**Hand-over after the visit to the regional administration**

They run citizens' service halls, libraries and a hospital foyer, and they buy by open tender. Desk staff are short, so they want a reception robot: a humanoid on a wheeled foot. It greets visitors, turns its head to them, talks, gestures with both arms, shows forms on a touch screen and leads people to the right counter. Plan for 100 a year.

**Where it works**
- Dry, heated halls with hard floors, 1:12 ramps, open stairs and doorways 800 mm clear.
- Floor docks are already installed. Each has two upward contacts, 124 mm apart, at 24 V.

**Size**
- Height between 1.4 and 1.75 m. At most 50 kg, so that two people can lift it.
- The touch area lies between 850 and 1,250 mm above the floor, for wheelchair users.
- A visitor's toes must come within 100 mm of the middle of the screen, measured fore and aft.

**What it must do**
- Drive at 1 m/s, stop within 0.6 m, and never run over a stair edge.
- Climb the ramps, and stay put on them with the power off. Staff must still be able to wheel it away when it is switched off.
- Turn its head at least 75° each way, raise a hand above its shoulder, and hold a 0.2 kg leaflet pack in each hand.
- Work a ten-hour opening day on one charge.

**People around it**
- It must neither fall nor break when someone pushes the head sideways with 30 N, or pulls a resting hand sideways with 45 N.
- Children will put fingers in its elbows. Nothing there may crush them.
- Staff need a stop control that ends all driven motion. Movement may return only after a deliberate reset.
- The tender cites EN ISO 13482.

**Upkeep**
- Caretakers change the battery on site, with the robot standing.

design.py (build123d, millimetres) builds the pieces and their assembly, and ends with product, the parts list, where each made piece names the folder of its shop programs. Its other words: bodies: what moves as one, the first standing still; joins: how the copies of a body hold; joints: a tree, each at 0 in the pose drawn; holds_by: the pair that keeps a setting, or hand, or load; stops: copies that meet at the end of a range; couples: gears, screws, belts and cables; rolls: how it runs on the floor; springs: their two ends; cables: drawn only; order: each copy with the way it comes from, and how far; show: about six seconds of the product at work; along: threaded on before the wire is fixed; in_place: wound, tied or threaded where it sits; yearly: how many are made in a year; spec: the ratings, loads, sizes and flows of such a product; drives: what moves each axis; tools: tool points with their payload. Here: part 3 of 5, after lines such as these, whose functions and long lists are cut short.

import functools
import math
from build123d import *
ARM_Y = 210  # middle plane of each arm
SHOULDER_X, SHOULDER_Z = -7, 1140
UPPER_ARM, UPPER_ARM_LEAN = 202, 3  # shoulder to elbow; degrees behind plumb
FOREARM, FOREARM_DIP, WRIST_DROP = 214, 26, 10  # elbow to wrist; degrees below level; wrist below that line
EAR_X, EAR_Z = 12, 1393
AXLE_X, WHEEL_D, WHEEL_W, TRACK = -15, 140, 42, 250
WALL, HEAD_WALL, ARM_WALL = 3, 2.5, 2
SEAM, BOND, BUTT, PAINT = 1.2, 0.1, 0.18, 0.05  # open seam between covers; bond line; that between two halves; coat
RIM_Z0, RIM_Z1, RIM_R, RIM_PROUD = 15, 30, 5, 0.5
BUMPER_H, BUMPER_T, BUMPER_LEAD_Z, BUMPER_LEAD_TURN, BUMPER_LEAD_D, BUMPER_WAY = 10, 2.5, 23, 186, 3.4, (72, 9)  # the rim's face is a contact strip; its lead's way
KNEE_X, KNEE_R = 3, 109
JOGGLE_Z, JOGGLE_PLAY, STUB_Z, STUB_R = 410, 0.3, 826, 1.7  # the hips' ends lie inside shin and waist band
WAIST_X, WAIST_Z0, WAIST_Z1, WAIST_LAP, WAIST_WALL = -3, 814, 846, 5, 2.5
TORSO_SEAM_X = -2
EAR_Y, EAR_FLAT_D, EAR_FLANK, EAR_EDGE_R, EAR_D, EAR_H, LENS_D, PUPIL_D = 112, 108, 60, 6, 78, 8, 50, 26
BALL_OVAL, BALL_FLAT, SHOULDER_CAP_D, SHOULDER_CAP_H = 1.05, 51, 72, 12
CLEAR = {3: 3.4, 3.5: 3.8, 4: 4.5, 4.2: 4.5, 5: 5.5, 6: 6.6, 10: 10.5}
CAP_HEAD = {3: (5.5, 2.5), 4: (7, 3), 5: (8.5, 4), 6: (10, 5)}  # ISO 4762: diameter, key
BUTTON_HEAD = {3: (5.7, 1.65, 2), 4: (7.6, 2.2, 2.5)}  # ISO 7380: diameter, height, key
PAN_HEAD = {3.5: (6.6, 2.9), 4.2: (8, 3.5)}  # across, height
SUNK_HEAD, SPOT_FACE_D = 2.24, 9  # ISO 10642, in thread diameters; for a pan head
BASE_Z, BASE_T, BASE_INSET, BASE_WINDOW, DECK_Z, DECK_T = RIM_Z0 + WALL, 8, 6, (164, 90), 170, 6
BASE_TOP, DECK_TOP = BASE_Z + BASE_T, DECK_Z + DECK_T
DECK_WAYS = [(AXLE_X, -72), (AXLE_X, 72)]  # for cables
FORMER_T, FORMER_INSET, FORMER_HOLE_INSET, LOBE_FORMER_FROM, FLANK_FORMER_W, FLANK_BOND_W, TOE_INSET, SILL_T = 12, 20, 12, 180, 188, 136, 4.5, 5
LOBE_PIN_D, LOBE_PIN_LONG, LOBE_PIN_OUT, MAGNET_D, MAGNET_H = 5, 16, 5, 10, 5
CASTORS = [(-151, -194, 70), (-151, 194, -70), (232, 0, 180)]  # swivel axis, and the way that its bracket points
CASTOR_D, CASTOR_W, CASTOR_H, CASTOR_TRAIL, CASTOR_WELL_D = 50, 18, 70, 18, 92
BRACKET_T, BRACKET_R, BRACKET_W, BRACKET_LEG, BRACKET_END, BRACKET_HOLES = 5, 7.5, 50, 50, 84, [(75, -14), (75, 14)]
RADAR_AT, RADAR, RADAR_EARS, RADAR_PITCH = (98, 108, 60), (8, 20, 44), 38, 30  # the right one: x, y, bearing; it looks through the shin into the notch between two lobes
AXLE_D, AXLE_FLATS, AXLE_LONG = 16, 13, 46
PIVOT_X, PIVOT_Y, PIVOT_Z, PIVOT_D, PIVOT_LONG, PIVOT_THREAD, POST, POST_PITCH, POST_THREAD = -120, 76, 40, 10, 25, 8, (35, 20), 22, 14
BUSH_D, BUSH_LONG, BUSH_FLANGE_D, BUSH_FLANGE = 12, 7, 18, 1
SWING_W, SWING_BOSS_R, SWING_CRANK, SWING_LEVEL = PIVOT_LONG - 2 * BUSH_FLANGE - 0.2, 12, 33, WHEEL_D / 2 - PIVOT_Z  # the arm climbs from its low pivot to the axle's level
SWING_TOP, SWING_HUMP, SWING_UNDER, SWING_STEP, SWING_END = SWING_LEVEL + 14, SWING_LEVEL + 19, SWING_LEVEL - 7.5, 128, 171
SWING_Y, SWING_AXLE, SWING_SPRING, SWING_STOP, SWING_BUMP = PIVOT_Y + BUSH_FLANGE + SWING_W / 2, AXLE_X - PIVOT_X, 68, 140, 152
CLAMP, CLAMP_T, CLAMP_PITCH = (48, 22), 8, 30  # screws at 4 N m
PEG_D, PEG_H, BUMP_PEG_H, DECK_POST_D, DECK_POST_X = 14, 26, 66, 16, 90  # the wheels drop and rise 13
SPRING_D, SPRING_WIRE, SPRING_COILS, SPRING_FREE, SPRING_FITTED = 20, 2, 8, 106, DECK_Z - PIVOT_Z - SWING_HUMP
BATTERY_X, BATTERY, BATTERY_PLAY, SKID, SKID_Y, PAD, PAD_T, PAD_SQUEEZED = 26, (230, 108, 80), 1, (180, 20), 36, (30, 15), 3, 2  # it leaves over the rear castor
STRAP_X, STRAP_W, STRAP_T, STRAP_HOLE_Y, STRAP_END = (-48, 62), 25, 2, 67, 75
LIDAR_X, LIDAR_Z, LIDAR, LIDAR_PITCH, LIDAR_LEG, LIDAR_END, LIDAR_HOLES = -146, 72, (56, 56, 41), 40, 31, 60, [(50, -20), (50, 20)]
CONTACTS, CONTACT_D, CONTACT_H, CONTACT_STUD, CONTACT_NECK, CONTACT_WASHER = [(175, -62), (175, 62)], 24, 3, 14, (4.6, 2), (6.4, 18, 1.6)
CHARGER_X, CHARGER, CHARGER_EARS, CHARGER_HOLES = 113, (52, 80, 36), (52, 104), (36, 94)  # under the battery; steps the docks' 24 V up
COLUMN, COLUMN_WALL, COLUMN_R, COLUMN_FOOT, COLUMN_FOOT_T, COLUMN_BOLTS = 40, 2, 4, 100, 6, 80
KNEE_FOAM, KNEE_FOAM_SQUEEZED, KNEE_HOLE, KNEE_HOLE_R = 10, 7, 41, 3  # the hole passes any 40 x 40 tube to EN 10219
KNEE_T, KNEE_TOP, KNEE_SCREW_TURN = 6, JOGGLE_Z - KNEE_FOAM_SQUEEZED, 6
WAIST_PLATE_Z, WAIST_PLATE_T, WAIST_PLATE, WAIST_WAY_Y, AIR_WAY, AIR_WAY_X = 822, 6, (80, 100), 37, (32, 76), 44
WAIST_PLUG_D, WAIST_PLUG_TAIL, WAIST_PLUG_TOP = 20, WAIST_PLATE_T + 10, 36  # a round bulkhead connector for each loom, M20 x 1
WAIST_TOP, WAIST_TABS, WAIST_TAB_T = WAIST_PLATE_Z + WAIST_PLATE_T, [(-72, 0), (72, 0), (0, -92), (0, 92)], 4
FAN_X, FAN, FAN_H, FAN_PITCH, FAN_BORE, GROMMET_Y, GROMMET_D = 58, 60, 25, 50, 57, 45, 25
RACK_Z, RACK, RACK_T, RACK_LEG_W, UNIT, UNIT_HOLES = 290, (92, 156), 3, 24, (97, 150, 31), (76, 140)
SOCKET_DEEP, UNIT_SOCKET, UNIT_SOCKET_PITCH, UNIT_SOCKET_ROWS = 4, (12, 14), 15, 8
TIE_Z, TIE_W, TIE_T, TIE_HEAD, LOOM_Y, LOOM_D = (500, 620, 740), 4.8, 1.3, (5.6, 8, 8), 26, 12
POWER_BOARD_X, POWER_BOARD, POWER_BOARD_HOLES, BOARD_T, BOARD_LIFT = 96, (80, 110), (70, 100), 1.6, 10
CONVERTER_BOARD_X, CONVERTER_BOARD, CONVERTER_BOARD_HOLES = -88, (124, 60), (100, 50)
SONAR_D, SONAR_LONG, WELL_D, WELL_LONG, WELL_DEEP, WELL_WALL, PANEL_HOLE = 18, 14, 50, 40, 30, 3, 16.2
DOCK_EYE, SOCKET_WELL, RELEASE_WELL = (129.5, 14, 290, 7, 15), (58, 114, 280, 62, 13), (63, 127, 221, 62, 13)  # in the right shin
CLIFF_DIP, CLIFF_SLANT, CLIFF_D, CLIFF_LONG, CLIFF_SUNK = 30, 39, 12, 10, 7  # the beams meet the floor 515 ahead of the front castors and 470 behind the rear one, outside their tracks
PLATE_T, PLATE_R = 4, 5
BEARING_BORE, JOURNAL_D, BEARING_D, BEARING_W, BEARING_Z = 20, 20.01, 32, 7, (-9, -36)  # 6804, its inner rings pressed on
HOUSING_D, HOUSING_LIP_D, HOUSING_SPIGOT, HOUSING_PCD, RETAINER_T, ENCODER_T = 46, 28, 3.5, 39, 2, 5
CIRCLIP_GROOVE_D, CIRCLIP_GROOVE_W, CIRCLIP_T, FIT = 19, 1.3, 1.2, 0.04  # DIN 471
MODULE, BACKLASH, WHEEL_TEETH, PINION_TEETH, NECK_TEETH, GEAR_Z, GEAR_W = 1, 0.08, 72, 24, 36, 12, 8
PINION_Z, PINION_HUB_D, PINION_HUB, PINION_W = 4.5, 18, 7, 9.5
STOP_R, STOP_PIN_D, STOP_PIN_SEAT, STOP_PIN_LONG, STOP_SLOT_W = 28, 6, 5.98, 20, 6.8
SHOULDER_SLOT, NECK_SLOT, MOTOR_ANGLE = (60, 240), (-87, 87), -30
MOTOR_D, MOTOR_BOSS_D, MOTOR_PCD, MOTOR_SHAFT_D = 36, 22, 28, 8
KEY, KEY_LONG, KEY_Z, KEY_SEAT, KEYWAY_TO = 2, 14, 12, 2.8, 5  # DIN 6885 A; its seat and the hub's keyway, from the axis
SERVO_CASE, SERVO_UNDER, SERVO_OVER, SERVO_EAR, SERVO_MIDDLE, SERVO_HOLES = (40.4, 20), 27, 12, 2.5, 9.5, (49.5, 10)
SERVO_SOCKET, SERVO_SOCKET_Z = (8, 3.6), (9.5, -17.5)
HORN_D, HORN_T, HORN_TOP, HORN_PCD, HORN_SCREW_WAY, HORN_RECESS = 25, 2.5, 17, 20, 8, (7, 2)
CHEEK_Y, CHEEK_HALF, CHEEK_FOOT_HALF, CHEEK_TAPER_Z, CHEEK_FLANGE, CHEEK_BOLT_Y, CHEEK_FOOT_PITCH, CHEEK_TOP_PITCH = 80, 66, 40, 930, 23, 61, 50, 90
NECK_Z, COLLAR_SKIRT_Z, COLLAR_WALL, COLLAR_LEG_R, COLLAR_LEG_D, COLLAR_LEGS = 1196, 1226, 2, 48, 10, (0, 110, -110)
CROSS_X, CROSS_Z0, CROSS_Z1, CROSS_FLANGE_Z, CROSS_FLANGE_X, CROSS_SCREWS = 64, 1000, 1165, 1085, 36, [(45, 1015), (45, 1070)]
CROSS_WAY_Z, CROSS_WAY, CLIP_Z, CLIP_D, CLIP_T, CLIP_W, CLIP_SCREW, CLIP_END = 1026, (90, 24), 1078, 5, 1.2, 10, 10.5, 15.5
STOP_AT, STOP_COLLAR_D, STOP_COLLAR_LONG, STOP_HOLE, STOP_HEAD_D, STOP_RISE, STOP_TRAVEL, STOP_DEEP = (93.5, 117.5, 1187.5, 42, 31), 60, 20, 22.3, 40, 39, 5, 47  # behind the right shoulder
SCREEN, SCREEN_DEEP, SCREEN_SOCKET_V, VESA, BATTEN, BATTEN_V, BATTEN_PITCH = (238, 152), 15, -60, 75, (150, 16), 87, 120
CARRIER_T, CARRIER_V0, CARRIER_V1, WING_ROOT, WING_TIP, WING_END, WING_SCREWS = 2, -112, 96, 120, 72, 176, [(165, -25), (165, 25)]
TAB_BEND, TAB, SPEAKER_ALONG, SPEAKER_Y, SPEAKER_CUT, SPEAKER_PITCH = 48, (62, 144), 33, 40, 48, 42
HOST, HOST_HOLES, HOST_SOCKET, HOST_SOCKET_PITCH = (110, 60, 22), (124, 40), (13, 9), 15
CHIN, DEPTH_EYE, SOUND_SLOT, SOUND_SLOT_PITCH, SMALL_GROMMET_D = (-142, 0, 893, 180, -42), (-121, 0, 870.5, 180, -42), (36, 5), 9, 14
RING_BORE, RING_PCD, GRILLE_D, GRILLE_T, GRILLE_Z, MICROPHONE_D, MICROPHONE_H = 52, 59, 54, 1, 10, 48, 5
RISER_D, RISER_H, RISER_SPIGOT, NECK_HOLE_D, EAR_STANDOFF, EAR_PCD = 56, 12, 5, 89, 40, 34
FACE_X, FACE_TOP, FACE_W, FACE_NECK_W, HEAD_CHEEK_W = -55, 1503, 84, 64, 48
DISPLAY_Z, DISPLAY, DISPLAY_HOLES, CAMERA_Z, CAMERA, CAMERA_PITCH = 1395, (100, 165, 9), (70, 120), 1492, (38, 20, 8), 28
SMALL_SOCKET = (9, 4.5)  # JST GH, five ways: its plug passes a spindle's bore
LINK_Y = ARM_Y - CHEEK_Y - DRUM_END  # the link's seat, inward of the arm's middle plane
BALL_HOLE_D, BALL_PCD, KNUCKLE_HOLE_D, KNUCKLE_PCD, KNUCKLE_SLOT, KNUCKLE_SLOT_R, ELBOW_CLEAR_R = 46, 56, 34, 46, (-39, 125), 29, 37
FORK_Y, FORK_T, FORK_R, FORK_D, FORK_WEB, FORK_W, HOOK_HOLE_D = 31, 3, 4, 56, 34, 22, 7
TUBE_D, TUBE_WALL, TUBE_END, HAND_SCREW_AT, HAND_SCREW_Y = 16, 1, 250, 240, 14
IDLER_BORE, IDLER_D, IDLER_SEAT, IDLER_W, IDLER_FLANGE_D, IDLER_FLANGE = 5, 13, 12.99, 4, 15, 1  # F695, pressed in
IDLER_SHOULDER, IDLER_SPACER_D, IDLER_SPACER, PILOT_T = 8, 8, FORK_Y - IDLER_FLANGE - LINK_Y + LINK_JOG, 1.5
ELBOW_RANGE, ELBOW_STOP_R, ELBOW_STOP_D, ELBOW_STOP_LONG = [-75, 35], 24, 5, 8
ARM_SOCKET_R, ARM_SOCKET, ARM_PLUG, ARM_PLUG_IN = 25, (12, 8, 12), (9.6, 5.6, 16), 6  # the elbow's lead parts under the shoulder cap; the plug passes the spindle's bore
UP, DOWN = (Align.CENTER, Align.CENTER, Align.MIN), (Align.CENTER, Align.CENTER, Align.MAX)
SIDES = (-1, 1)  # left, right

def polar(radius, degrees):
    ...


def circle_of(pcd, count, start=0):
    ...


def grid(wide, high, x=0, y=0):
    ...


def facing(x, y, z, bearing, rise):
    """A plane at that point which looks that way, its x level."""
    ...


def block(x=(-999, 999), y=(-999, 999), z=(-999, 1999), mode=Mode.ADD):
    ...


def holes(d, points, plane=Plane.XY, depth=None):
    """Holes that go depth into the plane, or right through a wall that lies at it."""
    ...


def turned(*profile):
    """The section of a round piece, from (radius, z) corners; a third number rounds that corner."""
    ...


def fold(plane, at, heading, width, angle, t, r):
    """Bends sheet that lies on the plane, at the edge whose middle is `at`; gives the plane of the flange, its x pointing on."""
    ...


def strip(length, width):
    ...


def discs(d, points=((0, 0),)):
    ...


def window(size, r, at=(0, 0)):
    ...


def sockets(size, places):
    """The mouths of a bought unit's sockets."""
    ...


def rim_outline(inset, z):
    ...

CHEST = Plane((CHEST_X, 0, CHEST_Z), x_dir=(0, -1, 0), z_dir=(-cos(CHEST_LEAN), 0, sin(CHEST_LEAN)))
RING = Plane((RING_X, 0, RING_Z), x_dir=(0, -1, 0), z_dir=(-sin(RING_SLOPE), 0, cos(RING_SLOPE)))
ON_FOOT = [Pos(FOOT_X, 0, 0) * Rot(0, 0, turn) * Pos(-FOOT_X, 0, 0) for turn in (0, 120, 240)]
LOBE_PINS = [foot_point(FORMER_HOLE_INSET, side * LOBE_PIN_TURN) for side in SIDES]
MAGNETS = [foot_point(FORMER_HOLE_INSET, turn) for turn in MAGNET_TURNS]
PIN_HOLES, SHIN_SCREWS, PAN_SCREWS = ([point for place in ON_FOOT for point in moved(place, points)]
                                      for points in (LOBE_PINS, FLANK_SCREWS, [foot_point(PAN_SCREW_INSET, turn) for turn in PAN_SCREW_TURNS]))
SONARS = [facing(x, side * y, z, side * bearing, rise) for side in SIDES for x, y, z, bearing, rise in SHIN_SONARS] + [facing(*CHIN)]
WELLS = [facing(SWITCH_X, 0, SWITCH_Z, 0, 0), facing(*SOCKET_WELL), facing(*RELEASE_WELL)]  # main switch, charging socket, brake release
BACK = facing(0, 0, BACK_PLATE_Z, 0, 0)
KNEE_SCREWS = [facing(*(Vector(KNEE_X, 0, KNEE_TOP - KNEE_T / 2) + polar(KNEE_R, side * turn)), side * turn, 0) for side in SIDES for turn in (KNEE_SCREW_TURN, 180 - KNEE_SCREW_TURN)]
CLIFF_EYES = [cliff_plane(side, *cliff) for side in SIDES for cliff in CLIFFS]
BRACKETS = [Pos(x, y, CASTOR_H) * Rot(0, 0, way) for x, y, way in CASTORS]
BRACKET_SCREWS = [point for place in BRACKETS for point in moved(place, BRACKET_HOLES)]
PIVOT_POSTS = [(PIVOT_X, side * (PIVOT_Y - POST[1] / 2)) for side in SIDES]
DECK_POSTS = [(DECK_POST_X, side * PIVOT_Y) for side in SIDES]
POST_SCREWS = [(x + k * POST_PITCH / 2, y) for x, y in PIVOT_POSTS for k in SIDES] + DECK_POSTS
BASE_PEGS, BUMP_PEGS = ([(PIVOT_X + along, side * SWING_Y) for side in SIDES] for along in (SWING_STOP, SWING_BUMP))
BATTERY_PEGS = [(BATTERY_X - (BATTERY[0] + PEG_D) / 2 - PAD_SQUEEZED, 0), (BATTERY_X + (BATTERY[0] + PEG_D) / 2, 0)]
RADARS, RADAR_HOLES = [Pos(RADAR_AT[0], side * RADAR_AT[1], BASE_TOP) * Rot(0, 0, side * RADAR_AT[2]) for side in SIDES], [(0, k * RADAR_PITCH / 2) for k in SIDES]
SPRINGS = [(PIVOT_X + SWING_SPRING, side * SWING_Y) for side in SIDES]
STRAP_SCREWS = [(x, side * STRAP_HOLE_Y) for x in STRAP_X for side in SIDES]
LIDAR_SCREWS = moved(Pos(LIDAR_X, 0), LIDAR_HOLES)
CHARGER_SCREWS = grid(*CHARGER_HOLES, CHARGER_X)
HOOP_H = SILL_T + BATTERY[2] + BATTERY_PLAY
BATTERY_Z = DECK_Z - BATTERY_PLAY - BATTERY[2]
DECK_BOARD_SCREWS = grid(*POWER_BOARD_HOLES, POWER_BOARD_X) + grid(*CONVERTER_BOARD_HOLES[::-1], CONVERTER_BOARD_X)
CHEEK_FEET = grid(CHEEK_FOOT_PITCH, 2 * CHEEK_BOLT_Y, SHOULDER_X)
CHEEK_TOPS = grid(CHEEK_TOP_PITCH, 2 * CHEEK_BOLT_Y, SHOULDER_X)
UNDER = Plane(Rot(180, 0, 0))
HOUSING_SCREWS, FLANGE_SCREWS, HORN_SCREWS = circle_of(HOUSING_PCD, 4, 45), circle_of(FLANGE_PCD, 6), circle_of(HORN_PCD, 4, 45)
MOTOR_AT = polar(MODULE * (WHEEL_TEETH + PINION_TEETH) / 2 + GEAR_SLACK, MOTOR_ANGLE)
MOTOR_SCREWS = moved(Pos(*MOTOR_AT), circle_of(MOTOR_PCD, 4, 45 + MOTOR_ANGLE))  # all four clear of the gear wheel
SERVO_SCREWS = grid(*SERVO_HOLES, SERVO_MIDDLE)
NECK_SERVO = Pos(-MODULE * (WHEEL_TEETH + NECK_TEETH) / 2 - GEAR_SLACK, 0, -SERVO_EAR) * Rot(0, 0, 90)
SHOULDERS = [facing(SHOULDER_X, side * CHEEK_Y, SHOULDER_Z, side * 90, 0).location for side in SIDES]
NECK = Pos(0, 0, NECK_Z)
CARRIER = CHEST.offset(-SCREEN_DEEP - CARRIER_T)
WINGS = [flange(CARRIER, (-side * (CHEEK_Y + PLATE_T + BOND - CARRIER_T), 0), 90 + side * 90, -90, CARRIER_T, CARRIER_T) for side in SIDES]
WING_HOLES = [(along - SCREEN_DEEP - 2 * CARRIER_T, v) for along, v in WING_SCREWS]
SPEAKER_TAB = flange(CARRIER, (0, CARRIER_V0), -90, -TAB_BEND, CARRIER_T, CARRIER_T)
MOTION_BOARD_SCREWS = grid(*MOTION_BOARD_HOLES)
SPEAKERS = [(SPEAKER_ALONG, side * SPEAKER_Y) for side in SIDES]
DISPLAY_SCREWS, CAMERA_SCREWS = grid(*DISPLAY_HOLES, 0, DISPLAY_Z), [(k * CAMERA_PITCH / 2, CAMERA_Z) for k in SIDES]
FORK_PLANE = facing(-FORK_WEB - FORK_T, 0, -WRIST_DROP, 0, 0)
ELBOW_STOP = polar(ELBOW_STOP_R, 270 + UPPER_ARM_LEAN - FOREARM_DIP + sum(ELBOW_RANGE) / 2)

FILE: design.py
def make_elbow_fork():
    """About the elbow axis y, its web toward -x; either cheek takes the horn or the idler."""
    t, r = FORK_T, FORK_R
    with BuildPart() as fork:
        with BuildSketch(FORK_PLANE):
            Rectangle(2 * (FORK_Y - r), FORK_W)
            Circle(TUBE_D / 2 + BOND, mode=Mode.SUBTRACT)
        extrude(amount=t)
        for side in SIDES:
            with BuildSketch(fold(FORK_PLANE, (side * (FORK_Y - r), 0), 90 - side * 90, FORK_W, 90, t, r)):
                strip(FORK_WEB - r, FORK_W)
                with Locations((FORK_WEB - r, side * WRIST_DROP)):
                    Circle(FORK_D / 2)
            extrude(amount=t)
            cheek = Plane.XZ.offset(-side * FORK_Y)
            extrude(cheek * discs(2 * ELBOW_STOP_D, [ELBOW_STOP]), amount=-side * t)
            holes(ELBOW_STOP_D, [ELBOW_STOP], cheek)
            holes(IDLER_SEAT, [(0, 0)], cheek)
            holes(CLEAR[3], HORN_SCREWS, cheek)
            holes(3, circle_of(KNUCKLE_PCD, 3, 60), cheek)
            holes(HOOK_HOLE_D, circle_of(KNUCKLE_HOLE_D - 1, 3), cheek)
    return fork.part


def make_horn_pilot():
    """Centres the fork's driven cheek on the servo's horn, in line with the idler."""
    r, seat, nose, tip = HORN_D / 2 + 1, (IDLER_SEAT - FIT) / 2, (HORN_RECESS[0] - FIT) / 2, 0.2 - FORK_T - HORN_RECESS[1]
    with BuildPart() as pilot:
        revolve(turned((0, tip), (nose - 0.4, tip), (nose, tip + 0.4), (nose, 0.2 - FORK_T), (seat - 0.4, 0.2 - FORK_T), (seat, 0.6 - FORK_T), (seat, 0), (r, 0), (r, PILOT_T - 0.3),
                       (r - 0.3, PILOT_T), (0, PILOT_T)), Axis.Z)
        holes(CLEAR[3], HORN_SCREWS)
    return pilot.part


def make_forearm_tube():
    with BuildPart() as tube:
        Cylinder(TUBE_D / 2, TUBE_END - FORK_WEB, align=UP)
        Cylinder(TUBE_D / 2 - TUBE_WALL, TUBE_END - FORK_WEB, align=UP, mode=Mode.SUBTRACT)
        holes(CLEAR[3.5], [(0, HAND_SCREW_AT - FORK_WEB)], Plane.XZ)
    return tube.part


# ======== Bought parts
def hexagon(across, z0, z1, mode=Mode.ADD):
    with BuildSketch(Plane.XY.offset(z0)) as section:
        RegularPolygon(across / 2, 6, major_radius=False)
    extrude(section.sketch, amount=z1 - z0, mode=mode)


def round_part(*profile):
    with BuildPart() as part:
        revolve(turned(*profile), Axis.Z)
    return part.part


def sleeve(bore, d, z0, z1):
    return round_part((bore / 2, z0), (d / 2, z0), (d / 2, z1), (bore / 2, z1))


def shank(d, length):
    return (d / 2, 0.1 * d - length), (0.4 * d, -length), (0, -length)


@functools.cache
def make_screw(kind, d, length):
    with BuildPart() as screw:
        if kind == "ISO4762":
            head, key = CAP_HEAD[d]
            revolve(turned((0, d), (head / 2 - 0.1 * d, d), (head / 2, 0.9 * d), (head / 2, 0), (d / 2, 0), *shank(d, length)), Axis.Z)
            hexagon(key, 0.45 * d, d, Mode.SUBTRACT)
        elif kind == "ISO7380":
            head, high, key = BUTTON_HEAD[d]
            revolve(turned((0, high), (0.45 * d, high), (0.4 * head, 0.65 * high), (head / 2, 0.2 * high), (head / 2, 0), (d / 2, 0), *shank(d, length)), Axis.Z)
            hexagon(key, 0.35 * high, high, Mode.SUBTRACT)
        elif kind == "ISO10642":
            revolve(turned((0, 0), (SUNK_HEAD * d / 2, 0), (d / 2, (1 - SUNK_HEAD) * d / 2), *shank(d, length)), Axis.Z)
            hexagon(2 * d / 3, -0.4 * d, 0, Mode.SUBTRACT)
        elif kind == "ISO4026":
            revolve(turned((0, 0), (d / 2, 0), *shank(d, length)), Axis.Z)
            hexagon(d / 2, -d / 2, 0, Mode.SUBTRACT)
        else:
            head, high = PAN_HEAD[d]
            revolve(turned((0, high), (head / 2, high, 0.6 * high), (head / 2, 0), (d / 2, 0), (d / 2, 0.8 * d - length), (0.05 * d, -length), (0, -length)), Axis.Z)
            for size in ((d, 0.2 * d), (0.2 * d, d)):
                with Locations((0, 0, high)):
                    Box(*size, high, mode=Mode.SUBTRACT)
    return screw.part


@functools.cache
def make_nut(d, across, high, insert=0):
    with BuildPart() as nut:
        hexagon(across, 0, high)
        if insert:
            Cylinder(across / 2 - 0.3, high + insert, align=UP)
        holes(d, [(0, 0)], Plane.XY.offset(5))
    return nut.part

@functools.cache
def make_flange_nut():
    with BuildPart() as nut:
        hexagon(15, 0, 10)
        revolve(turned((0, 0), (10.9, 0), (10.9, 1.5), (7.4, 3), (0, 3)), Axis.Z)
        holes(10, [(0, 0)])
    return nut.part


@functools.cache
def make_clinch_stud():
    return round_part((0, 0), (1.5, 0), (1.5, 9.65), (1.15, 10), (0, 10))


def make_cable_clip():
    r = CLIP_D / 2 + CLIP_T
    with BuildPart() as clip:
        with BuildSketch(Plane.XZ):
            Rectangle(CLIP_END, 2 * CLIP_T, align=Align.MIN)
            with Locations((0, r)):
                Circle(r)
                Circle(CLIP_D / 2, mode=Mode.SUBTRACT)
        extrude(amount=CLIP_W / 2, both=True)
        fillet(clip.edges().filter_by(Axis.Z).group_by(Axis.X)[-1], 4)
        holes(4.4, [(CLIP_SCREW, 0)])
    return clip.part


@functools.cache
def make_shoulder_screw(d, long, thread, reach, neck, head, high):
    with BuildPart() as screw:
        revolve(turned((0, long + high), (head / 2 - 0.4, long + high), (head / 2, long + high - 0.4), (head / 2, long), (d / 2, long), (d / 2, 0.3), (d / 2 - 0.3, 0),
                       (0.38 * thread, 0), (0.38 * thread, -neck), (thread / 2, -neck), *shank(thread, reach)), Axis.Z)
        hexagon(d / 2, long + 0.45 * high, long + high, Mode.SUBTRACT)
    return screw.part


@functools.cache
def make_standoff(d, across, long, stud):
    with BuildPart() as standoff:
        hexagon(across, 0, long)
        revolve(turned((0, 0), (d / 2, 0), *shank(d, stud)), Axis.Z)
        holes(d, [(0, 0)], Plane.XY.offset(long), stud + 1)
    return standoff.part


@functools.cache
def make_bearing_inner():
    r, w = BEARING_BORE / 2, BEARING_W
    return round_part((r + 0.3, 0), (11.9, 0), (11.9, w), (r + 0.3, w), (r, w - 0.3), (r, 0.3))


@functools.cache
def make_bearing_outer():
    """With its two shields, which lie a little below the faces."""
    r, w = BEARING_D / 2, BEARING_W
    return round_part((12.1, 0.3), (14.2, 0.3), (14.2, 0), (r - 0.3, 0), (r, 0.3), (r, w - 0.3), (r - 0.3, w), (14.2, w), (14.2, w - 0.3), (12.1, w - 0.3))


@functools.cache
def make_idler_inner():
    return sleeve(IDLER_BORE, 7.6, -IDLER_FLANGE, IDLER_W - IDLER_FLANGE)


@functools.cache
def make_idler_outer():
    """With its two shields, which lie a little below the faces."""
    r, top = IDLER_D / 2, IDLER_W - IDLER_FLANGE
    return round_part((3.9, 0.2 - IDLER_FLANGE), (5.6, 0.2 - IDLER_FLANGE), (5.6, -IDLER_FLANGE), (IDLER_FLANGE_D / 2, -IDLER_FLANGE), (IDLER_FLANGE_D / 2, 0), (r, 0), (r, top - 0.3),
                      (r - 0.3, top), (5.6, top), (5.6, top - 0.2), (3.9, top - 0.2))


def make_idler_spacer():
    return sleeve(IDLER_BORE + 0.1, IDLER_SPACER_D, 0, IDLER_SPACER)


def make_lobe_pin():
    r = LOBE_PIN_D / 2
    return round_part((0, 0), (r - 0.5, 0), (r, 0.5), (r, LOBE_PIN_LONG - 0.5), (r - 0.5, LOBE_PIN_LONG), (0, LOBE_PIN_LONG))


def make_magnet():
    return round_part((0, 0), (MAGNET_D / 2, 0, 0.2), (MAGNET_D / 2, MAGNET_H, 0.2), (0, MAGNET_H))


def make_key():
    with BuildPart() as key:
        with BuildSketch():
            SlotOverall(KEY_LONG, KEY, rotation=90)
        extrude(amount=KEY)
    return key.part


def make_cable_tie():
    """Round the column and the loom on each side of it."""
    with BuildPart() as tie:
        with BuildSketch():
            for grow, mode in ((TIE_T, Mode.ADD), (0, Mode.SUBTRACT)):
                with BuildSketch(mode=Mode.PRIVATE) as core:
                    corner, tip = COLUMN / 2 - COLUMN_R, LOOM_Y + LOOM_D / 2 - COLUMN_R + 0.5
                    Polygon((corner, -corner), (corner, corner), (0, tip), (-corner, corner), (-corner, -corner), (0, -tip), align=None)
                offset(core.sketch, COLUMN_R + grow, mode=mode)
        extrude(amount=TIE_W / 2, both=True)
        with Locations((COLUMN / 2 + TIE_HEAD[0] / 2, 0)):
            Box(*TIE_HEAD)
    return tie.part


@functools.cache
def make_bush():
    r, end = BUSH_D / 2, BUSH_FLANGE - BUSH_LONG
    return round_part((PIVOT_D / 2 + 0.02, end), (r - 0.4, end), (r, end + 0.8), (r, 0), (BUSH_FLANGE_D / 2, 0), (BUSH_FLANGE_D / 2, BUSH_FLANGE), (PIVOT_D / 2 + 0.02, BUSH_FLANGE))


@functools.cache
def make_circlip():
    inner = CIRCLIP_GROOVE_D / 2
    with BuildPart() as clip:
        with BuildSketch():
            with Locations((0, 0.5)):
                Circle(inner + 2.1)
            with Locations((0, -inner - 1)):
                Rectangle(11.6, 8)
            Circle(inner + 4, mode=Mode.INTERSECT)
            Circle(inner, mode=Mode.SUBTRACT)
            Rectangle(3.6, 2 * inner, align=(Align.CENTER, Align.MAX), mode=Mode.SUBTRACT)
        extrude(amount=CIRCLIP_T)
        holes(2, [(-3.8, -10.9), (3.8, -10.9)])
    return clip.part


@functools.cache
def make_contact_washer():
    bore, d, t = CONTACT_WASHER
    return sleeve(bore, d, 0, t)


@functools.cache
def make_stop_pin():
    r = STOP_PIN_D / 2
    return round_part((0, 0), (r - 0.3, 0), (r, 1.2), (r, STOP_PIN_LONG - 0.5), (r - 0.3, STOP_PIN_LONG), (0, STOP_PIN_LONG))


@functools.cache
def make_encoder_reader():
    with BuildPart() as reader:
        add(sleeve(30, HOUSING_D + 1, 0, ENCODER_T))
        block((HOUSING_D / 2 - 2, HOUSING_D / 2 + 4), (-5, 5), (0, ENCODER_T))  # socket
        holes(CLEAR[3], HOUSING_SCREWS)
    return reader.part


@functools.cache
def make_encoder_ring():
    return sleeve(BEARING_BORE + FIT, 28.5, 0.5, ENCODER_T)


@functools.cache
def make_gear_motor():
    r, can, end = MOTOR_D / 2, -39.5, -96.5
    with BuildPart() as motor:
        revolve(turned((0, -7), (4.1, -7), (4.1, 2.5), (MOTOR_BOSS_D / 2, 2.5), (MOTOR_BOSS_D / 2, 0), (r - 0.4, 0), (r, -0.4), (r, can + 0.4), (r - 0.5, can), (r - 0.1, can - 0.4),
                       (r - 0.1, end, 1), (16, end), (16, end - 14), (0, end - 14)), Axis.Z)
        block((-7.5, 7.5), (-9.5, -4.5), (end - 18.5, end - 14))  # six-way plug
        holes(3, circle_of(MOTOR_PCD, 4, 45), Plane.XY, 7)
    return motor.part


@functools.cache
def make_gear_motor_shaft():
    with BuildPart() as shaft:
        revolve(turned((0, -6.9), (MOTOR_SHAFT_D / 2, -6.9), (MOTOR_SHAFT_D / 2, 19.6), (MOTOR_SHAFT_D / 2 - 0.4, 20), (0, 20)), Axis.Z)
        with BuildSketch(facing(KEY_SEAT, 0, KEY_Z, 0, 0)):
            SlotOverall(KEY_LONG, KEY, rotation=90)
        extrude(amount=KEY, mode=Mode.SUBTRACT)
    return shaft.part


@functools.cache
def make_servo():
    with BuildPart() as servo:
        extrude(Plane.XY.offset(-SERVO_UNDER) * window(SERVO_CASE, 2, (SERVO_MIDDLE, 0)), amount=SERVO_UNDER + SERVO_OVER)
        extrude(window((SERVO_HOLES[0] + 9, SERVO_CASE[1] - 1), 2, (SERVO_MIDDLE, 0)), amount=SERVO_EAR)
        holes(4.3, SERVO_SCREWS)
        holes(6.2, [(0, 0)], Plane.XY.offset(SERVO_OVER), 6)
        sockets(SERVO_SOCKET, [facing(SERVO_MIDDLE + SERVO_CASE[0] / 2, 0, z, 0, 0) for z in SERVO_SOCKET_Z])
    return servo.part


@functools.cache
def make_servo_horn():
    under = HORN_TOP - HORN_T
    with BuildPart() as horn:
        revolve(turned((0, SERVO_OVER - 5.9), (3, SERVO_OVER - 5.9), (3, SERVO_OVER + 0.2), (4.5, SERVO_OVER + 0.2), (4.5, under), (HORN_D / 2, under), (HORN_D / 2, HORN_TOP - 0.3),
                       (HORN_D / 2 - 0.3, HORN_TOP), (0, HORN_TOP)), Axis.Z)
        holes(3, HORN_SCREWS, Plane.XY.offset(HORN_TOP))
        holes(HORN_RECESS[0], [(0, 0)], Plane.XY.offset(HORN_TOP), HORN_RECESS[1])
    return horn.part


@functools.cache
def make_hub_stator():
    r, shoulder = AXLE_D / 2, SWING_Y + SWING_W / 2 - TRACK / 2
    with BuildPart() as stator:
        revolve(turned((0, -AXLE_LONG), (r - 0.7, -AXLE_LONG), (r, 0.7 - AXLE_LONG), (r, shoulder), (r + 2, shoulder), (r + 2, -13), (45, -13), (45, 13), (r, 13), (r, 17), (0, 17)), Axis.Z)
        for side in SIDES:
            block((side * AXLE_FLATS / 2, side * AXLE_D), z=(-99, shoulder), mode=Mode.SUBTRACT)
        holes(9, [(0, 0)], UNDER.offset(AXLE_LONG), 20)  # the leads of windings, sensors and brake leave through the axle
    return stator.part


@functools.cache
def make_hub_rotor():
    r, w = AXLE_D / 2 + 0.05, WHEEL_W / 2 - 1
    return round_part((r + 2, -w), (53, -w, 2), (53, w, 2), (0, w), (0, 17.2), (r, 17.2), (r, 13.5), (45.5, 13.5), (45.5, -13.5), (r + 2, -13.5))


@functools.cache
def make_tyre():
    w = WHEEL_W / 2
    return round_part((53, -w + 3), (55, -w), (WHEEL_D / 2, -w, 8), (WHEEL_D / 2, w, 8), (55, w), (53, w - 3))


@functools.cache
def make_castor_head():
    return round_part((0, 15), (4, 15), (5, 14), (5, 0), (18, 0, 2), (18, -4), (6, -4), (6, -6.4), (8.5, -6.4), (8.5, -8.4), (0, -8.4))


@functools.cache
def make_castor_fork():
    axle = (CASTOR_TRAIL, CASTOR_D / 2 - CASTOR_H)
    with BuildPart() as fork:
        with BuildSketch(Plane.XY.offset(-6.2)):
            Circle(18)
            Rectangle(25, 26)
            Circle(6.1, mode=Mode.SUBTRACT)
        extrude(amount=2)
        for side in SIDES:
            with BuildSketch(Plane.XZ.offset(side * 12)):
                Polygon((-12.5, -4.2), (-12.5, -6.2), (axle[0] - 5, axle[1] - 4), (axle[0] + 6.5, axle[1] + 1), (12.5, -4.2), align=None)
                with Locations(axle):
                    Circle(7.8)
            extrude(amount=1, both=True)
        extrude(Plane.XZ * discs(6, [axle]), amount=15, both=True)
    return fork.part


@functools.cache
def make_castor_wheel():
    half = [(3.1, 10.8), (7, 10.8), (7, 4.5), (18.5, 4.5), (18.5, CASTOR_W / 2), (CASTOR_D / 2, CASTOR_W / 2, 3.6)]
    return round_part(*half, *[(r, -z, *rest) for r, z, *rest in half[::-1]])


def cased(size, r, ears=None, pitch=None, d=0, plugs=None):
    """A unit in a case that stands on z = 0, with a flange for four screws or with threads in its back; plugs: the size and places of its sockets."""
    with BuildPart() as unit:
        extrude(window(size[:2], r), amount=size[2])
        if ears:
            extrude(window(ears, 2), amount=2)
            holes(CLEAR[d], grid(*pitch))
        elif pitch:
            holes(d, pitch, UNDER, 5.5)
        if plugs:
            sockets(*plugs)
    return unit.part


BATTERY_SOCKET = facing(BATTERY[0] / 2, BATTERY[1] / 3, BATTERY[2] / 3, 0, 0)
CHARGER_SOCKETS = [facing(side * CHARGER[0] / 2, 0, CHARGER[2] / 2, 90 - side * 90, 0) for side in SIDES]  # out, in
LIDAR_SOCKET = facing(LIDAR[0] / 2, LIDAR[1] / 4, 10, 0, 0)


def make_battery():
    return cased(BATTERY, 6, plugs=((16, 8.5), [BATTERY_SOCKET]))  # XT60


def make_dock_charger():
    return cased(CHARGER, 3, CHARGER_EARS, CHARGER_HOLES, 4, ((16, 8.5), CHARGER_SOCKETS))


def make_battery_pad():
    return cased((*PAD, PAD_T), 1)


def make_knee_foam():
    """Presses the hips up against the waist band."""
    d = 2 * (KNEE_R - WALL - JOGGLE_PLAY)
    return sleeve(d - 2 * KNEE_FOAM, d, 0, KNEE_FOAM)


@functools.cache
def make_rack_unit():
    """The wheel driver and the navigation computer have cases of one size, with ribs and a row of sockets on each side."""
    with BuildPart() as unit:
        add(cased((UNIT[0], UNIT[1] - 22, UNIT[2]), 3, UNIT[:2], UNIT_HOLES, 4))
        with Locations(*[(8 * k, 0, UNIT[2]) for k in range(-4, 5)]):
            Box(4, UNIT[1] - 40, 6, mode=Mode.SUBTRACT)
        sockets(UNIT_SOCKET, [facing(side * UNIT[0] / 2, UNIT_SOCKET_PITCH * (row - (UNIT_SOCKET_ROWS - 1) / 2), UNIT[2] / 2, 90 - side * 90, 0)
                              for side in SIDES for row in range(UNIT_SOCKET_ROWS)])
    return unit.part


def make_host():
    places = [facing(k * HOST_SOCKET_PITCH, side * HOST[1] / 2, HOST[2] / 2 + 2, side * 90, 0) for side in SIDES for k in range(-3, 4)]
    return cased(HOST, 3, (HOST_HOLES[0] + 9, HOST_HOLES[1] + 10), HOST_HOLES, 3, (HOST_SOCKET, places))


def make_screen():
    with BuildPart() as screen:
        add(cased((*SCREEN, SCREEN_DEEP), 5, None, grid(VESA, VESA), 4, ((30, 8), [(0, SCREEN_SOCKET_V)])))
        extrude(Plane.XY.offset(SCREEN_DEEP) * window((217, 136), 1), amount=-0.3, mode=Mode.SUBTRACT)  # active area
    return screen.part


def make_face_display():
    return cased(DISPLAY, 3, None, grid(*DISPLAY_HOLES), 3, (SMALL_SOCKET, [(0, 0)]))


def make_camera():
    with BuildPart() as camera:
        add(cased(CAMERA, 3, None, [(y, 0) for y, _ in CAMERA_SCREWS], 3))
        Cylinder(3.7, CAMERA[2] + 3, align=UP)
        sockets(SMALL_SOCKET, [(0, 0)])
    return camera.part


def make_lidar():
    with BuildPart() as lidar:
        add(cased((*LIDAR[:2], 20), 6, None, grid(LIDAR_PITCH, LIDAR_PITCH), 3, (SMALL_SOCKET, [LIDAR_SOCKET])))
        revolve(turned((0, 20), (26, 20), (25, LIDAR[2], 4), (0, LIDAR[2])), Axis.Z)
    return lidar.part


def round_sensor(d, long, *face):
    """A sensor that looks along z, with its socket in its back."""
    with BuildPart() as sensor:
        revolve(turned(*face, (d / 2, 0, 0.6), (d / 2, -long, 0.6), (0, -long)), Axis.Z)
        sockets(SMALL_SOCKET, [(0, 0, -long)])
    return sensor.part


def make_sonar():
    r = SONAR_D / 2
    return round_sensor(SONAR_D, SONAR_LONG, (0, 0), (r - 2.5, 0), (r - 2, -0.5), (r - 1.5, 0))


def make_eye(d=SONAR_D, long=SONAR_LONG):
    """Depth camera, dock receiver and cliff sensors have round cases with a window."""
    return round_sensor(d, long, (0, -0.3), (d / 2 - 2, -0.3), (d / 2 - 2, 0))


def make_radar():
    with BuildPart() as radar:
        add(cased(RADAR, 1, plugs=(SMALL_SOCKET[::-1], [(0, 0, RADAR[2])])))
        extrude(window((RADAR[0] - 1, RADAR_EARS), 2), amount=2)
        holes(CLEAR[3], RADAR_HOLES)
    return radar.part


def make_bumper_strip():
    low = RIM_Z1 - BUMPER_H
    with BuildPart() as band:
        loft([rim_outline(-PAINT - BUMPER_T, z) for z in (low, RIM_Z1)])
        loft([rim_outline(-PAINT, z) for z in (low - 1, RIM_Z1 + 1)], mode=Mode.SUBTRACT)
    return band.part


def make_waist_socket():
    """Its flange bears under the waist plate; z = 0 is the plate's top."""
    r, under = WAIST_PLUG_D / 2, -WAIST_PLATE_T
    return round_part((0, 1), (r - 2, 1), (r - 2, 11), (r - 0.5, 11), (r, 10.5), (r, under), (r + 2, under), (r + 2, under - 2), (r - 1, under - 2), (r - 1, -WAIST_PLUG_TAIL), (0, -WAIST_PLUG_TAIL))


def make_waist_plug():
    """With its coupling ring."""
    r = WAIST_PLUG_D / 2
    return round_part((0, 1), (r - 2.6, 1), (r - 2.1, 1.5), (r - 2.1, 11.2), (r, 11.2), (r, 5), (r + 2, 5), (r + 2, 15, 1), (r - 1, 15), (r - 1, WAIST_PLUG_TOP, 1.5), (0, WAIST_PLUG_TOP))


def make_arm_socket():
    """Its mouth looks along z."""
    with BuildPart() as socket:
        Box(*ARM_SOCKET, align=DOWN)
        Box(ARM_PLUG[0] + BOND, ARM_PLUG[1] + BOND, ARM_PLUG_IN, align=DOWN, mode=Mode.SUBTRACT)
    return socket.part


def make_arm_plug():
    with BuildPart() as plug:
        Box(*ARM_PLUG, align=UP)
        chamfer(plug.edges().group_by(Axis.Z)[0], 0.5)
    return plug.part


def make_microphones():
    return cased((MICROPHONE_D - 10, MICROPHONE_D - 10, MICROPHONE_H), 8, plugs=(SMALL_SOCKET, [(0, 0)]))


@functools.cache
def make_loudspeaker():
    with BuildPart() as speaker:
        extrude(window((52, 52), 5), amount=1)
        revolve(turned((0, 1), (23.4, 1), (23.4, 0), (21, -18), (19, -18), (19, -21), (20, -21), (20, -29), (19, -29), (19, -32), (0, -32)), Axis.Z)
        revolve(turned((0, 2), (21, 2), (21, 1), (8.6, -14), (0, -11)), Axis.Z, mode=Mode.SUBTRACT)  # cone
        holes(CLEAR[3], grid(SPEAKER_PITCH, SPEAKER_PITCH))
    return speaker.part


@functools.cache
def make_ear_lens():
    with BuildPart() as lens:
        with BuildSketch(Plane.XZ):
            with BuildLine():
                Polyline((0, 5.3), (0, 0), (LENS_D / 2, 0), (LENS_D / 2, 2.2))
                ThreePointArc((LENS_D / 2, 2.2), ((LENS_D + PUPIL_D) / 4, 3.6), (PUPIL_D / 2 + 0.8, 4.4))
                Line((PUPIL_D / 2 + 0.8, 4.4), (PUPIL_D / 2, 3.6))
                TangentArc((0, 5.3), (PUPIL_D / 2, 3.6), tangent=(1, 0))
            make_face()
        revolve(axis=Axis.Z)
    return lens.part


def make_fan_frame():
    with BuildPart() as fan:
        for z in (0, FAN_H - 4):
            extrude(Plane.XY.offset(z) * window((FAN, FAN), 4), amount=4)
        Cylinder(FAN / 2 - 0.2, FAN_H, align=UP)
        extrude(discs(8, grid(FAN_PITCH, FAN_PITCH)), amount=FAN_H)
        Cylinder(FAN_BORE / 2, FAN_H, align=UP, mode=Mode.SUBTRACT)
        Cylinder(15.5, 3, align=UP)
        Cylinder(1.5, 15, align=UP)
        with PolarLocations(FAN_BORE / 2 - 7, 3):
            Box(15, 3.8, 3, align=UP)
        holes(4.3, grid(FAN_PITCH, FAN_PITCH), Plane.XY.offset(FAN_H / 2))
    return fan.part


def make_fan_rotor():
    with BuildPart() as rotor:
        revolve(turned((1.55, 3.2), (15.5, 3.2), (15.5, FAN_H - 0.5, 1.2), (0, FAN_H - 0.5), (0, 15.1), (1.55, 15.1)), Axis.Z)
        with Locations(*[Rot(0, 0, 360 * k / 7) * Location((19.5, 0, 14), (45, 0, 0)) for k in range(7)]):
            Box(14, 21, 1)
    return rotor.part


@functools.cache
def make_grommet(d, panel):
    r, lip, bore = d / 2, d / 2 + 2.5, d / 2 - 2.5
    return round_part((bore, 2, 0.8), (lip, 2, 0.8), (lip, 0), (r, 0), (r, -panel), (r + 1, -panel), (r - 1, -panel - 3), (bore, -panel - 3))


def make_stop_body():
    return round_part((0, -1), (9.2, -1), (9.2, 11), (14.75, 11, 1.2), (14.75, 0), (11, 0), (11, -13), (0, -13))


def make_stop_head():
    return round_part((0, STOP_RISE), (STOP_HEAD_D / 2, STOP_RISE, 9.5), (STOP_HEAD_D / 2, 20, 1.5), (9, 20), (9, 10), (0, 10))


def make_stop_nut():
    return sleeve(22, 29, 0, 6)


STOP_TERMINALS = [(end * 19, side * 5, 8 - STOP_DEEP) for side in SIDES for end in SIDES]


def make_stop_contacts():
    with BuildPart() as contacts:
        extrude(Plane.XY.offset(-13) * window((29.5, 29.5), 2), amount=-6)
        for side in SIDES:
            block((-19, 19), (side * 0.15, side * 9.85), (-STOP_DEEP, -19))
        sockets((4.5, 4.5), [facing(*terminal, 180 * (terminal[0] < 0), 0) for terminal in STOP_TERMINALS])
    return contacts.part


def make_switch_body(tabs=(-4, 0, 4)):
    with BuildPart() as switch:
        revolve(turned((0, -3), (6.1, -3), (6.1, 2), (8.2, 2), (9, 1.2), (9, 0), (8, 0), (8, -15), (7, -15), (7, -26), (0, -26)), Axis.Z)
        with Locations(*[(x, 0, -26) for x in tabs]):
            Box(0.5, 2.8, 7, align=DOWN)
    return switch.part


def make_switch_button():
    return round_part((0, -0.5), (6, -0.5), (6, 2.3, 0.25), (0, 2.3))


def make_charging_socket():
    with BuildPart() as socket:
        revolve(turned((0, 1), (6.6, 1), (6.6, 11.5), (7.6, 11.5), (8, 11.1), (8, 0), (9.5, 0), (9.5, -2.5), (8, -2.5), (8, -7.5), (0, -7.5)), Axis.Z)
        extrude(Plane.XY.offset(-12) * discs(2, circle_of(7.6, 2)), amount=21.5)
    return socket.part


# ======== Where each copy stands; of two the left comes first, of three spindle units the neck's comes last
def on(places, points=((0, 0),), z=0, flip=False):
    """Places at those points of each given place or plane; flipped, they look the other way."""
    places = places if isinstance(places, list) else [places]
    return [(place.location if isinstance(place, Plane) else place) * Pos(x, y, z) * Rot(180 * flip, 0, 0) for place in places for x, y in points]


def sideways(x, y, z, side):
    return facing(x, side * y, z, side * 90, 0).location


def meshing(wheel, toward, count):
    """The angle at which a pinion that lies in that direction meshes with a wheel at that angle."""
    return toward + (180 + 180 / count - (wheel - toward) * WHEEL_TEETH / count) % (360 / count)


WORLD = Location()
SWINGS = [Pos(PIVOT_X, side * SWING_Y, PIVOT_Z) for side in SIDES]
HUBS = [sideways(AXLE_X, TRACK / 2, WHEEL_D / 2, side) for side in SIDES]
SWIVELS = [Pos(x, y, CASTOR_H) for x, y, _ in CASTORS]
RACKS = [facing(side * COLUMN / 2, 0, RACK_Z, 90 - side * 90, 0).location for side in SIDES]
FAN_PLACE = on(WORLD, [(FAN_X, 0)], KNEE_TOP - KNEE_T, True)
CLIP = facing(CROSS_X - EAR_STANDOFF, 0, CLIP_Z, 180, 0)
SWITCH, SOCKET, RELEASE = on(WELLS, z=-WELL_DEEP)
WAIST_WAYS = [Pos(0, side * WAIST_WAY_Y, WAIST_TOP) for side in SIDES]
HALF_TURN = [WORLD, Pos(2 * TORSO_SEAM_X, 0) * Rot(0, 0, 180)]
UNITS = [*SHOULDERS, NECK]
PIN_ANGLES = (210 + UPPER_ARM_LEAN, 90 - UPPER_ARM_LEAN, 0)
SPINDLES = [unit * Rot(0, 0, angle) for unit, angle in zip(UNITS, PIN_ANGLES)]
MOTOR_SHAFTS = [unit * Pos(*MOTOR_AT) * Rot(0, 0, meshing(angle, MOTOR_ANGLE, PINION_TEETH)) for unit, angle in zip(SHOULDERS, PIN_ANGLES)]
NECK_HORN = NECK * Pos(NECK_SERVO.position) * Rot(0, 0, meshing(PIN_ANGLES[2], 180, NECK_TEETH))
ARMS = [Pos(SHOULDER_X, side * ARM_Y, SHOULDER_Z) * Rot(0, -UPPER_ARM_LEAN, 0) for side in SIDES]
ELBOWS = [arm * Pos(0, 0, -UPPER_ARM) * Rot(0, UPPER_ARM_LEAN - FOREARM_DIP, 0) for arm in ARMS]
WRISTS = [elbow * Pos(-FOREARM, 0, -WRIST_DROP) for elbow in ELBOWS]
LINKS = [arm * Plane((0, -side * LINK_Y, 0), x_dir=(0, 0, -1), z_dir=(0, side, 0)).location for arm, side in zip(ARMS, SIDES)]
SERVOS = [arm * Plane((0, side * (FORK_Y - HORN_TOP), -UPPER_ARM), x_dir=(0, 0, 1), z_dir=(0, side, 0)).location for arm, side in zip(ARMS, SIDES)]
HORNS = [elbow * sideways(0, FORK_Y - HORN_TOP, 0, side) for elbow, side in zip(ELBOWS, SIDES)]
IDLERS = [elbow * sideways(0, FORK_Y, 0, -side) for elbow, side in zip(ELBOWS, SIDES)]
ARM_SOCKETS = [arm * Pos(0, side * (BALL_FLAT - ARM_WALL - BOND - ARM_SOCKET[1] / 2), -ARM_SOCKET_R) for arm, side in zip(ARMS, SIDES)]
EARS = [sideways(EAR_X, EAR_Y, EAR_Z, side) for side in SIDES]
FACE_PLANE = facing(FACE_X, 0, 0, 180, 0)
LEG_POINTS = [polar(COLLAR_LEG_R, turn) for turn in COLLAR_LEGS]

AT = {
    "Base plate": on(WORLD, z=BASE_Z),
    "Pivot post": on(WORLD, PIVOT_POSTS, BASE_TOP),
    "Deck post": on(WORLD, DECK_POSTS, BASE_TOP),
    "Peg": on(WORLD, BASE_PEGS, BASE_TOP) + on(WORLD, SPRINGS + BATTERY_PEGS, DECK_Z, True) + on(SWINGS, [(SWING_SPRING, 0)], SWING_HUMP),
    "Bump peg": on(WORLD, BUMP_PEGS, DECK_Z, True),
    "Base screw": on(WORLD, POST_SCREWS + BASE_PEGS, BASE_Z, True),
    "Swing arm": SWINGS,
    "Pivot bush": [swing * sideways(0, SWING_W / 2, 0, side) for swing in SWINGS for side in SIDES],
    "Pivot screw": [sideways(PIVOT_X, PIVOT_Y, PIVOT_Z, side) for side in SIDES],
    "Guide screw": on(SWINGS, [(SWING_SPRING, 0)], SWING_UNDER, True),
    "Axle clamp": on(SWINGS, [(SWING_AXLE, 0)], SWING_LEVEL - AXLE_D / 2 - CLAMP_T),
    "Clamp screw": on(SWINGS, [(SWING_AXLE + k * CLAMP_PITCH / 2, 0) for k in SIDES], SWING_LEVEL - AXLE_D / 2 - CLAMP_T, True),
    "Hub motor stator": HUBS,
    "Hub motor rotor": HUBS,
    "Tyre": HUBS,
    "Wheel spring": on(WORLD, SPRINGS, DECK_Z - SPRING_FITTED),
    "Castor bracket": BRACKETS,
    "Castor head": SWIVELS,
    "Castor fork": SWIVELS,
    "Castor wheel": [swivel * sideways(CASTOR_TRAIL, 0, CASTOR_D / 2 - CASTOR_H, 1) for swivel in SWIVELS],
    "Castor nut": on(SWIVELS, z=BRACKET_T),
    "Bracket screw": on(WORLD, BRACKET_SCREWS, BASE_TOP + BRACKET_T),
    "Lidar bracket": on(WORLD, [(LIDAR_X, 0)], LIDAR_Z - STRAP_T),
    "Lidar": on(WORLD, [(LIDAR_X, 0)], LIDAR_Z),
    "Lidar screw": on(WORLD, grid(LIDAR_PITCH, LIDAR_PITCH, LIDAR_X), LIDAR_Z - STRAP_T, True),
    "Lidar bracket screw": on(WORLD, LIDAR_SCREWS, BASE_TOP + STRAP_T),
    "Radar": RADARS,
    "Radar screw": on(RADARS, RADAR_HOLES, 2),
    "Dock charger": on(WORLD, [(CHARGER_X, 0)], BASE_TOP),
    "Charger screw": on(WORLD, CHARGER_SCREWS, BASE_TOP + 2),
    "Battery skid": on(WORLD, [(sum(STRAP_X) / 2, side * SKID_Y) for side in SIDES], BATTERY_Z - SILL_T),
    "Battery": on(WORLD, [(BATTERY_X, 0)], BATTERY_Z),
    "Battery strap": on(WORLD, [(x, 0) for x in STRAP_X], DECK_Z - HOOP_H, True),
    "Battery pad": on(facing(BATTERY_X - BATTERY[0] / 2, 0, DECK_Z - PEG_H / 2, 180, 0)),
    "Strap screw": on(WORLD, STRAP_SCREWS, DECK_Z - STRAP_T, True),
    "Deck": on(WORLD, z=DECK_Z),
    "Deck screw": on(WORLD, SPRINGS + BUMP_PEGS + BATTERY_PEGS + POST_SCREWS, DECK_TOP),
    "Column foot": on(WORLD, z=DECK_TOP),
    "Column": on(WORLD, z=DECK_TOP + COLUMN_FOOT_T),
    "Knee plate": on(WORLD, z=KNEE_TOP - KNEE_T),
    "Knee foam": on(WORLD, [(KNEE_X, 0)], KNEE_TOP),
    "Waist plate": on(WORLD, z=WAIST_PLATE_Z),
    "Column screw": on(WORLD, grid(COLUMN_BOLTS, COLUMN_BOLTS), DECK_TOP + COLUMN_FOOT_T),
    "Cable tie": [Pos(0, 0, z) for z in TIE_Z],
    "Grommet": on(WORLD, DECK_WAYS, DECK_TOP) + [Pos(0, side * GROMMET_Y, KNEE_TOP) for side in SIDES],
    "Waist power socket": WAIST_WAYS[:1],
    "Waist power plug": WAIST_WAYS[:1],
    "Waist signal socket": WAIST_WAYS[1:],
    "Waist signal plug": WAIST_WAYS[1:],
    "Waist socket nut": WAIST_WAYS,
    "Fan frame": FAN_PLACE,
    "Fan rotor": FAN_PLACE,
    "Fan screw": on(FAN_PLACE, grid(FAN_PITCH, FAN_PITCH), FAN_H),
    "Rack plate": RACKS,
    "Navigation computer": on(RACKS[0], z=RACK_T),
    "Wheel driver": on(RACKS[1], z=RACK_T),
    "Rack screw": on(RACKS, grid(*UNIT_HOLES), RACK_T + 2),
    "Power board": on(WORLD, [(POWER_BOARD_X, 0)], DECK_TOP + BOARD_LIFT),
    "Converter board": [Pos(CONVERTER_BOARD_X, 0, DECK_TOP + BOARD_LIFT) * Rot(0, 0, 90)],
    "Motion board": on(BACK, z=CROSS_X + PLATE_T + BOARD_LIFT),

    "Board standoff": on(WORLD, DECK_BOARD_SCREWS, DECK_TOP) + on(BACK, MOTION_BOARD_SCREWS, CROSS_X + PLATE_T),
    "Board screw": on(WORLD, DECK_BOARD_SCREWS, DECK_TOP + BOARD_LIFT + BOARD_T) + on(BACK, MOTION_BOARD_SCREWS, CROSS_X + PLATE_T + BOARD_LIFT + BOARD_T),
    "Rim pan": [WORLD],
    "Bumper strip": [WORLD],
    "Pan screw": on(WORLD, PAN_SCREWS, RIM_Z0 - PAINT, True),
    "Dock contact": on(WORLD, CONTACTS, RIM_Z0 - PAINT),
    "Contact washer": on(WORLD, CONTACTS, BASE_Z),
    "Contact nut": on(WORLD, CONTACTS, BASE_Z + CONTACT_WASHER[2]),
    "Lobe cover": ON_FOOT,
    "Lobe former": on(ON_FOOT, z=BASE_TOP),
    "Left shin": [WORLD],
    "Right shin": [WORLD],
    "Sill": on(ON_FOOT, z=BASE_TOP),
    "Flank former": on(ON_FOOT[1:], z=BASE_TOP + SILL_T),
    "Nose former": on(WORLD, z=BASE_TOP + SILL_T + FORMER_T, flip=True) + on(WORLD, z=BASE_TOP + SILL_T),
    "Knee screw": on(KNEE_SCREWS),
    "Lobe pin": on(ON_FOOT, LOBE_PINS, BASE_TOP - LOBE_PIN_OUT),
    "Lobe magnet": on(ON_FOOT, MAGNETS, BASE_TOP),
    "Shin screw": on(WORLD, SHIN_SCREWS, BASE_TOP + SILL_T + FORMER_T),
    "Sonar": on(SONARS),
    "Cliff hood": on(CLIFF_EYES),
    "Cliff sensor": on(CLIFF_EYES, z=-CLIFF_SUNK),
    "Dock receiver": on(facing(*DOCK_EYE)),
    "Depth camera": on(facing(*DEPTH_EYE)),
    "Button well": on(WELLS),
    "Main switch": [SWITCH],
    "Main switch button": [SWITCH],
    "Main switch nut": on(SWITCH, z=-WELL_WALL, flip=True),
    "Release switch": [RELEASE],
    "Release switch button": [RELEASE],
    "Release switch nut": on(RELEASE, z=-WELL_WALL, flip=True),
    "Charging socket": on(SOCKET, z=-WELL_WALL),
    "Charging socket nut": [SOCKET],
    "Left hip": [WORLD],
    "Right hip": [WORLD],
    "Front hip rib": [WORLD],
    "Rear hip rib": [WORLD],
    "Waist band": on(WORLD, [(WAIST_X, 0)], WAIST_Z0),
    "Band screw": on(Pos(WAIST_X, 0), WAIST_TABS, WAIST_TOP + WAIST_TAB_T),
    "Cheek": SHOULDERS,
    "Cheek screw": on(WORLD, CHEEK_FEET, WAIST_TOP + PLATE_T),
    "Neck deck": [NECK],
    "Neck deck screw": on(NECK, CHEEK_TOPS, PLATE_T),
    "Cross plate": [WORLD],
    "Cross plate screw": [sideways(x, CHEEK_Y + 2 * PLATE_T + BOND, z, side) for side in SIDES for x, z in CROSS_SCREWS],
    "Clip standoff": on(CLIP, [(CLIP_SCREW, 0)], -EAR_STANDOFF),
    "Cable clip": on(CLIP),
    "Clip screw": on(CLIP, [(CLIP_SCREW, 0)], 2 * CLIP_T),
    "Bearing housing": UNITS,
    "Housing screw": on(UNITS, HOUSING_SCREWS, PLATE_T),
    "Bearing inner ring": [unit * Pos(0, 0, z) for unit in UNITS for z in BEARING_Z],
    "Bearing outer ring": [unit * Pos(0, 0, z) for unit in UNITS for z in BEARING_Z],
    "Bearing spacer": on(UNITS, z=BEARING_Z[1] + BEARING_W),
    "Inner spacer": on(UNITS, z=BEARING_Z[1] + BEARING_W),
    "Bearing retainer": on(UNITS, z=BEARING_Z[1] - RETAINER_T),
    "Encoder reader": on(UNITS, z=BEARING_Z[1] - RETAINER_T - ENCODER_T),
    "Encoder ring": on(UNITS, z=BEARING_Z[1] - RETAINER_T - ENCODER_T - 0.5),
    "Retainer screw": on(UNITS, HOUSING_SCREWS, BEARING_Z[1] - RETAINER_T - ENCODER_T, True),
    "Spindle": SPINDLES,
    "Circlip": on(SPINDLES, z=BEARING_Z[1] - CIRCLIP_T),
    "Gear wheel": on(SPINDLES, z=GEAR_Z),
    "Gear screw": on(SPINDLES, FLANGE_SCREWS, GEAR_Z, True),
    "Stop pin": on(SPINDLES, [(STOP_R, 0)], GEAR_Z + GEAR_W - STOP_PIN_LONG - 0.5),
    "Shoulder motor": [motor * Rot(0, 0, MOTOR_ANGLE) for motor in on(SHOULDERS, [MOTOR_AT])],
    "Shoulder motor shaft": MOTOR_SHAFTS,
    "Motor screw": on(SHOULDERS, MOTOR_SCREWS, PLATE_T),
    "Shoulder pinion": on(MOTOR_SHAFTS, z=PINION_Z),
    "Pinion key": [shaft * facing(KEY_SEAT, 0, KEY_Z, 0, 0).location for shaft in MOTOR_SHAFTS],
    "Pinion set screw": [shaft * facing(KEY_SEAT + KEY + 4, 0, PINION_Z + PINION_HUB / 2, 0, 0).location for shaft in MOTOR_SHAFTS],
    "Servo": SERVOS + [NECK * NECK_SERVO],
    "Servo horn": HORNS + [NECK_HORN],
    "Neck servo screw": on(NECK * NECK_SERVO, SERVO_SCREWS, 0, True),
    "Neck pinion": on(NECK_HORN, z=GEAR_Z + SERVO_EAR),
    "Neck pinion screw": on(NECK_HORN, HORN_SCREWS, GEAR_Z + SERVO_EAR + GEAR_W),
    "Neck collar": on(NECK, z=PLATE_T),
    "Collar screw": on(NECK, LEG_POINTS, 0, True),
    "Chest": [WORLD],
    "Chest batten": on(CHEST, [(0, k * BATTEN_V) for k in SIDES], -SCREEN_DEEP),
    "Chest ring": on(RING, z=PAINT),
    "Ring screw": on(RING, circle_of(RING_PCD, 2), -WALL, True),
    "Microphone array": on(RING, z=PAINT),
    "Grille": on(RING, z=PAINT + GRILLE_Z),
    "Screen carrier": [WORLD],
    "Batten screw": on(CARRIER, grid(BATTEN_PITCH, 2 * BATTEN_V), 0, True),
    "Touch screen": on(CHEST, z=-SCREEN_DEEP),
    "Screen screw": on(CARRIER, grid(VESA, VESA), 0, True),
    "Host computer": on(CARRIER, flip=True),
    "Host stud": on(CARRIER, grid(*HOST_HOLES), CARRIER_T, True),
    "Host nut": on(CARRIER, grid(*HOST_HOLES), -2, True),
    "Small grommet": on(SPEAKER_TAB, [(SPEAKER_ALONG, 0)], 0, True),
    "Loudspeaker": on(SPEAKER_TAB, SPEAKERS, CARRIER_T),
    "Loudspeaker screw": on(on(SPEAKER_TAB, SPEAKERS), grid(SPEAKER_PITCH, SPEAKER_PITCH), CARRIER_T + 1),
    "Loudspeaker nut": on(on(SPEAKER_TAB, SPEAKERS), grid(SPEAKER_PITCH, SPEAKER_PITCH), 0, True),
    "Wing screw": on(WINGS, WING_HOLES, CARRIER_T),
    "Back": [WORLD],
    "Side rib": HALF_TURN,
    "Shoulder rib": HALF_TURN,
    "Back frame": [WORLD],
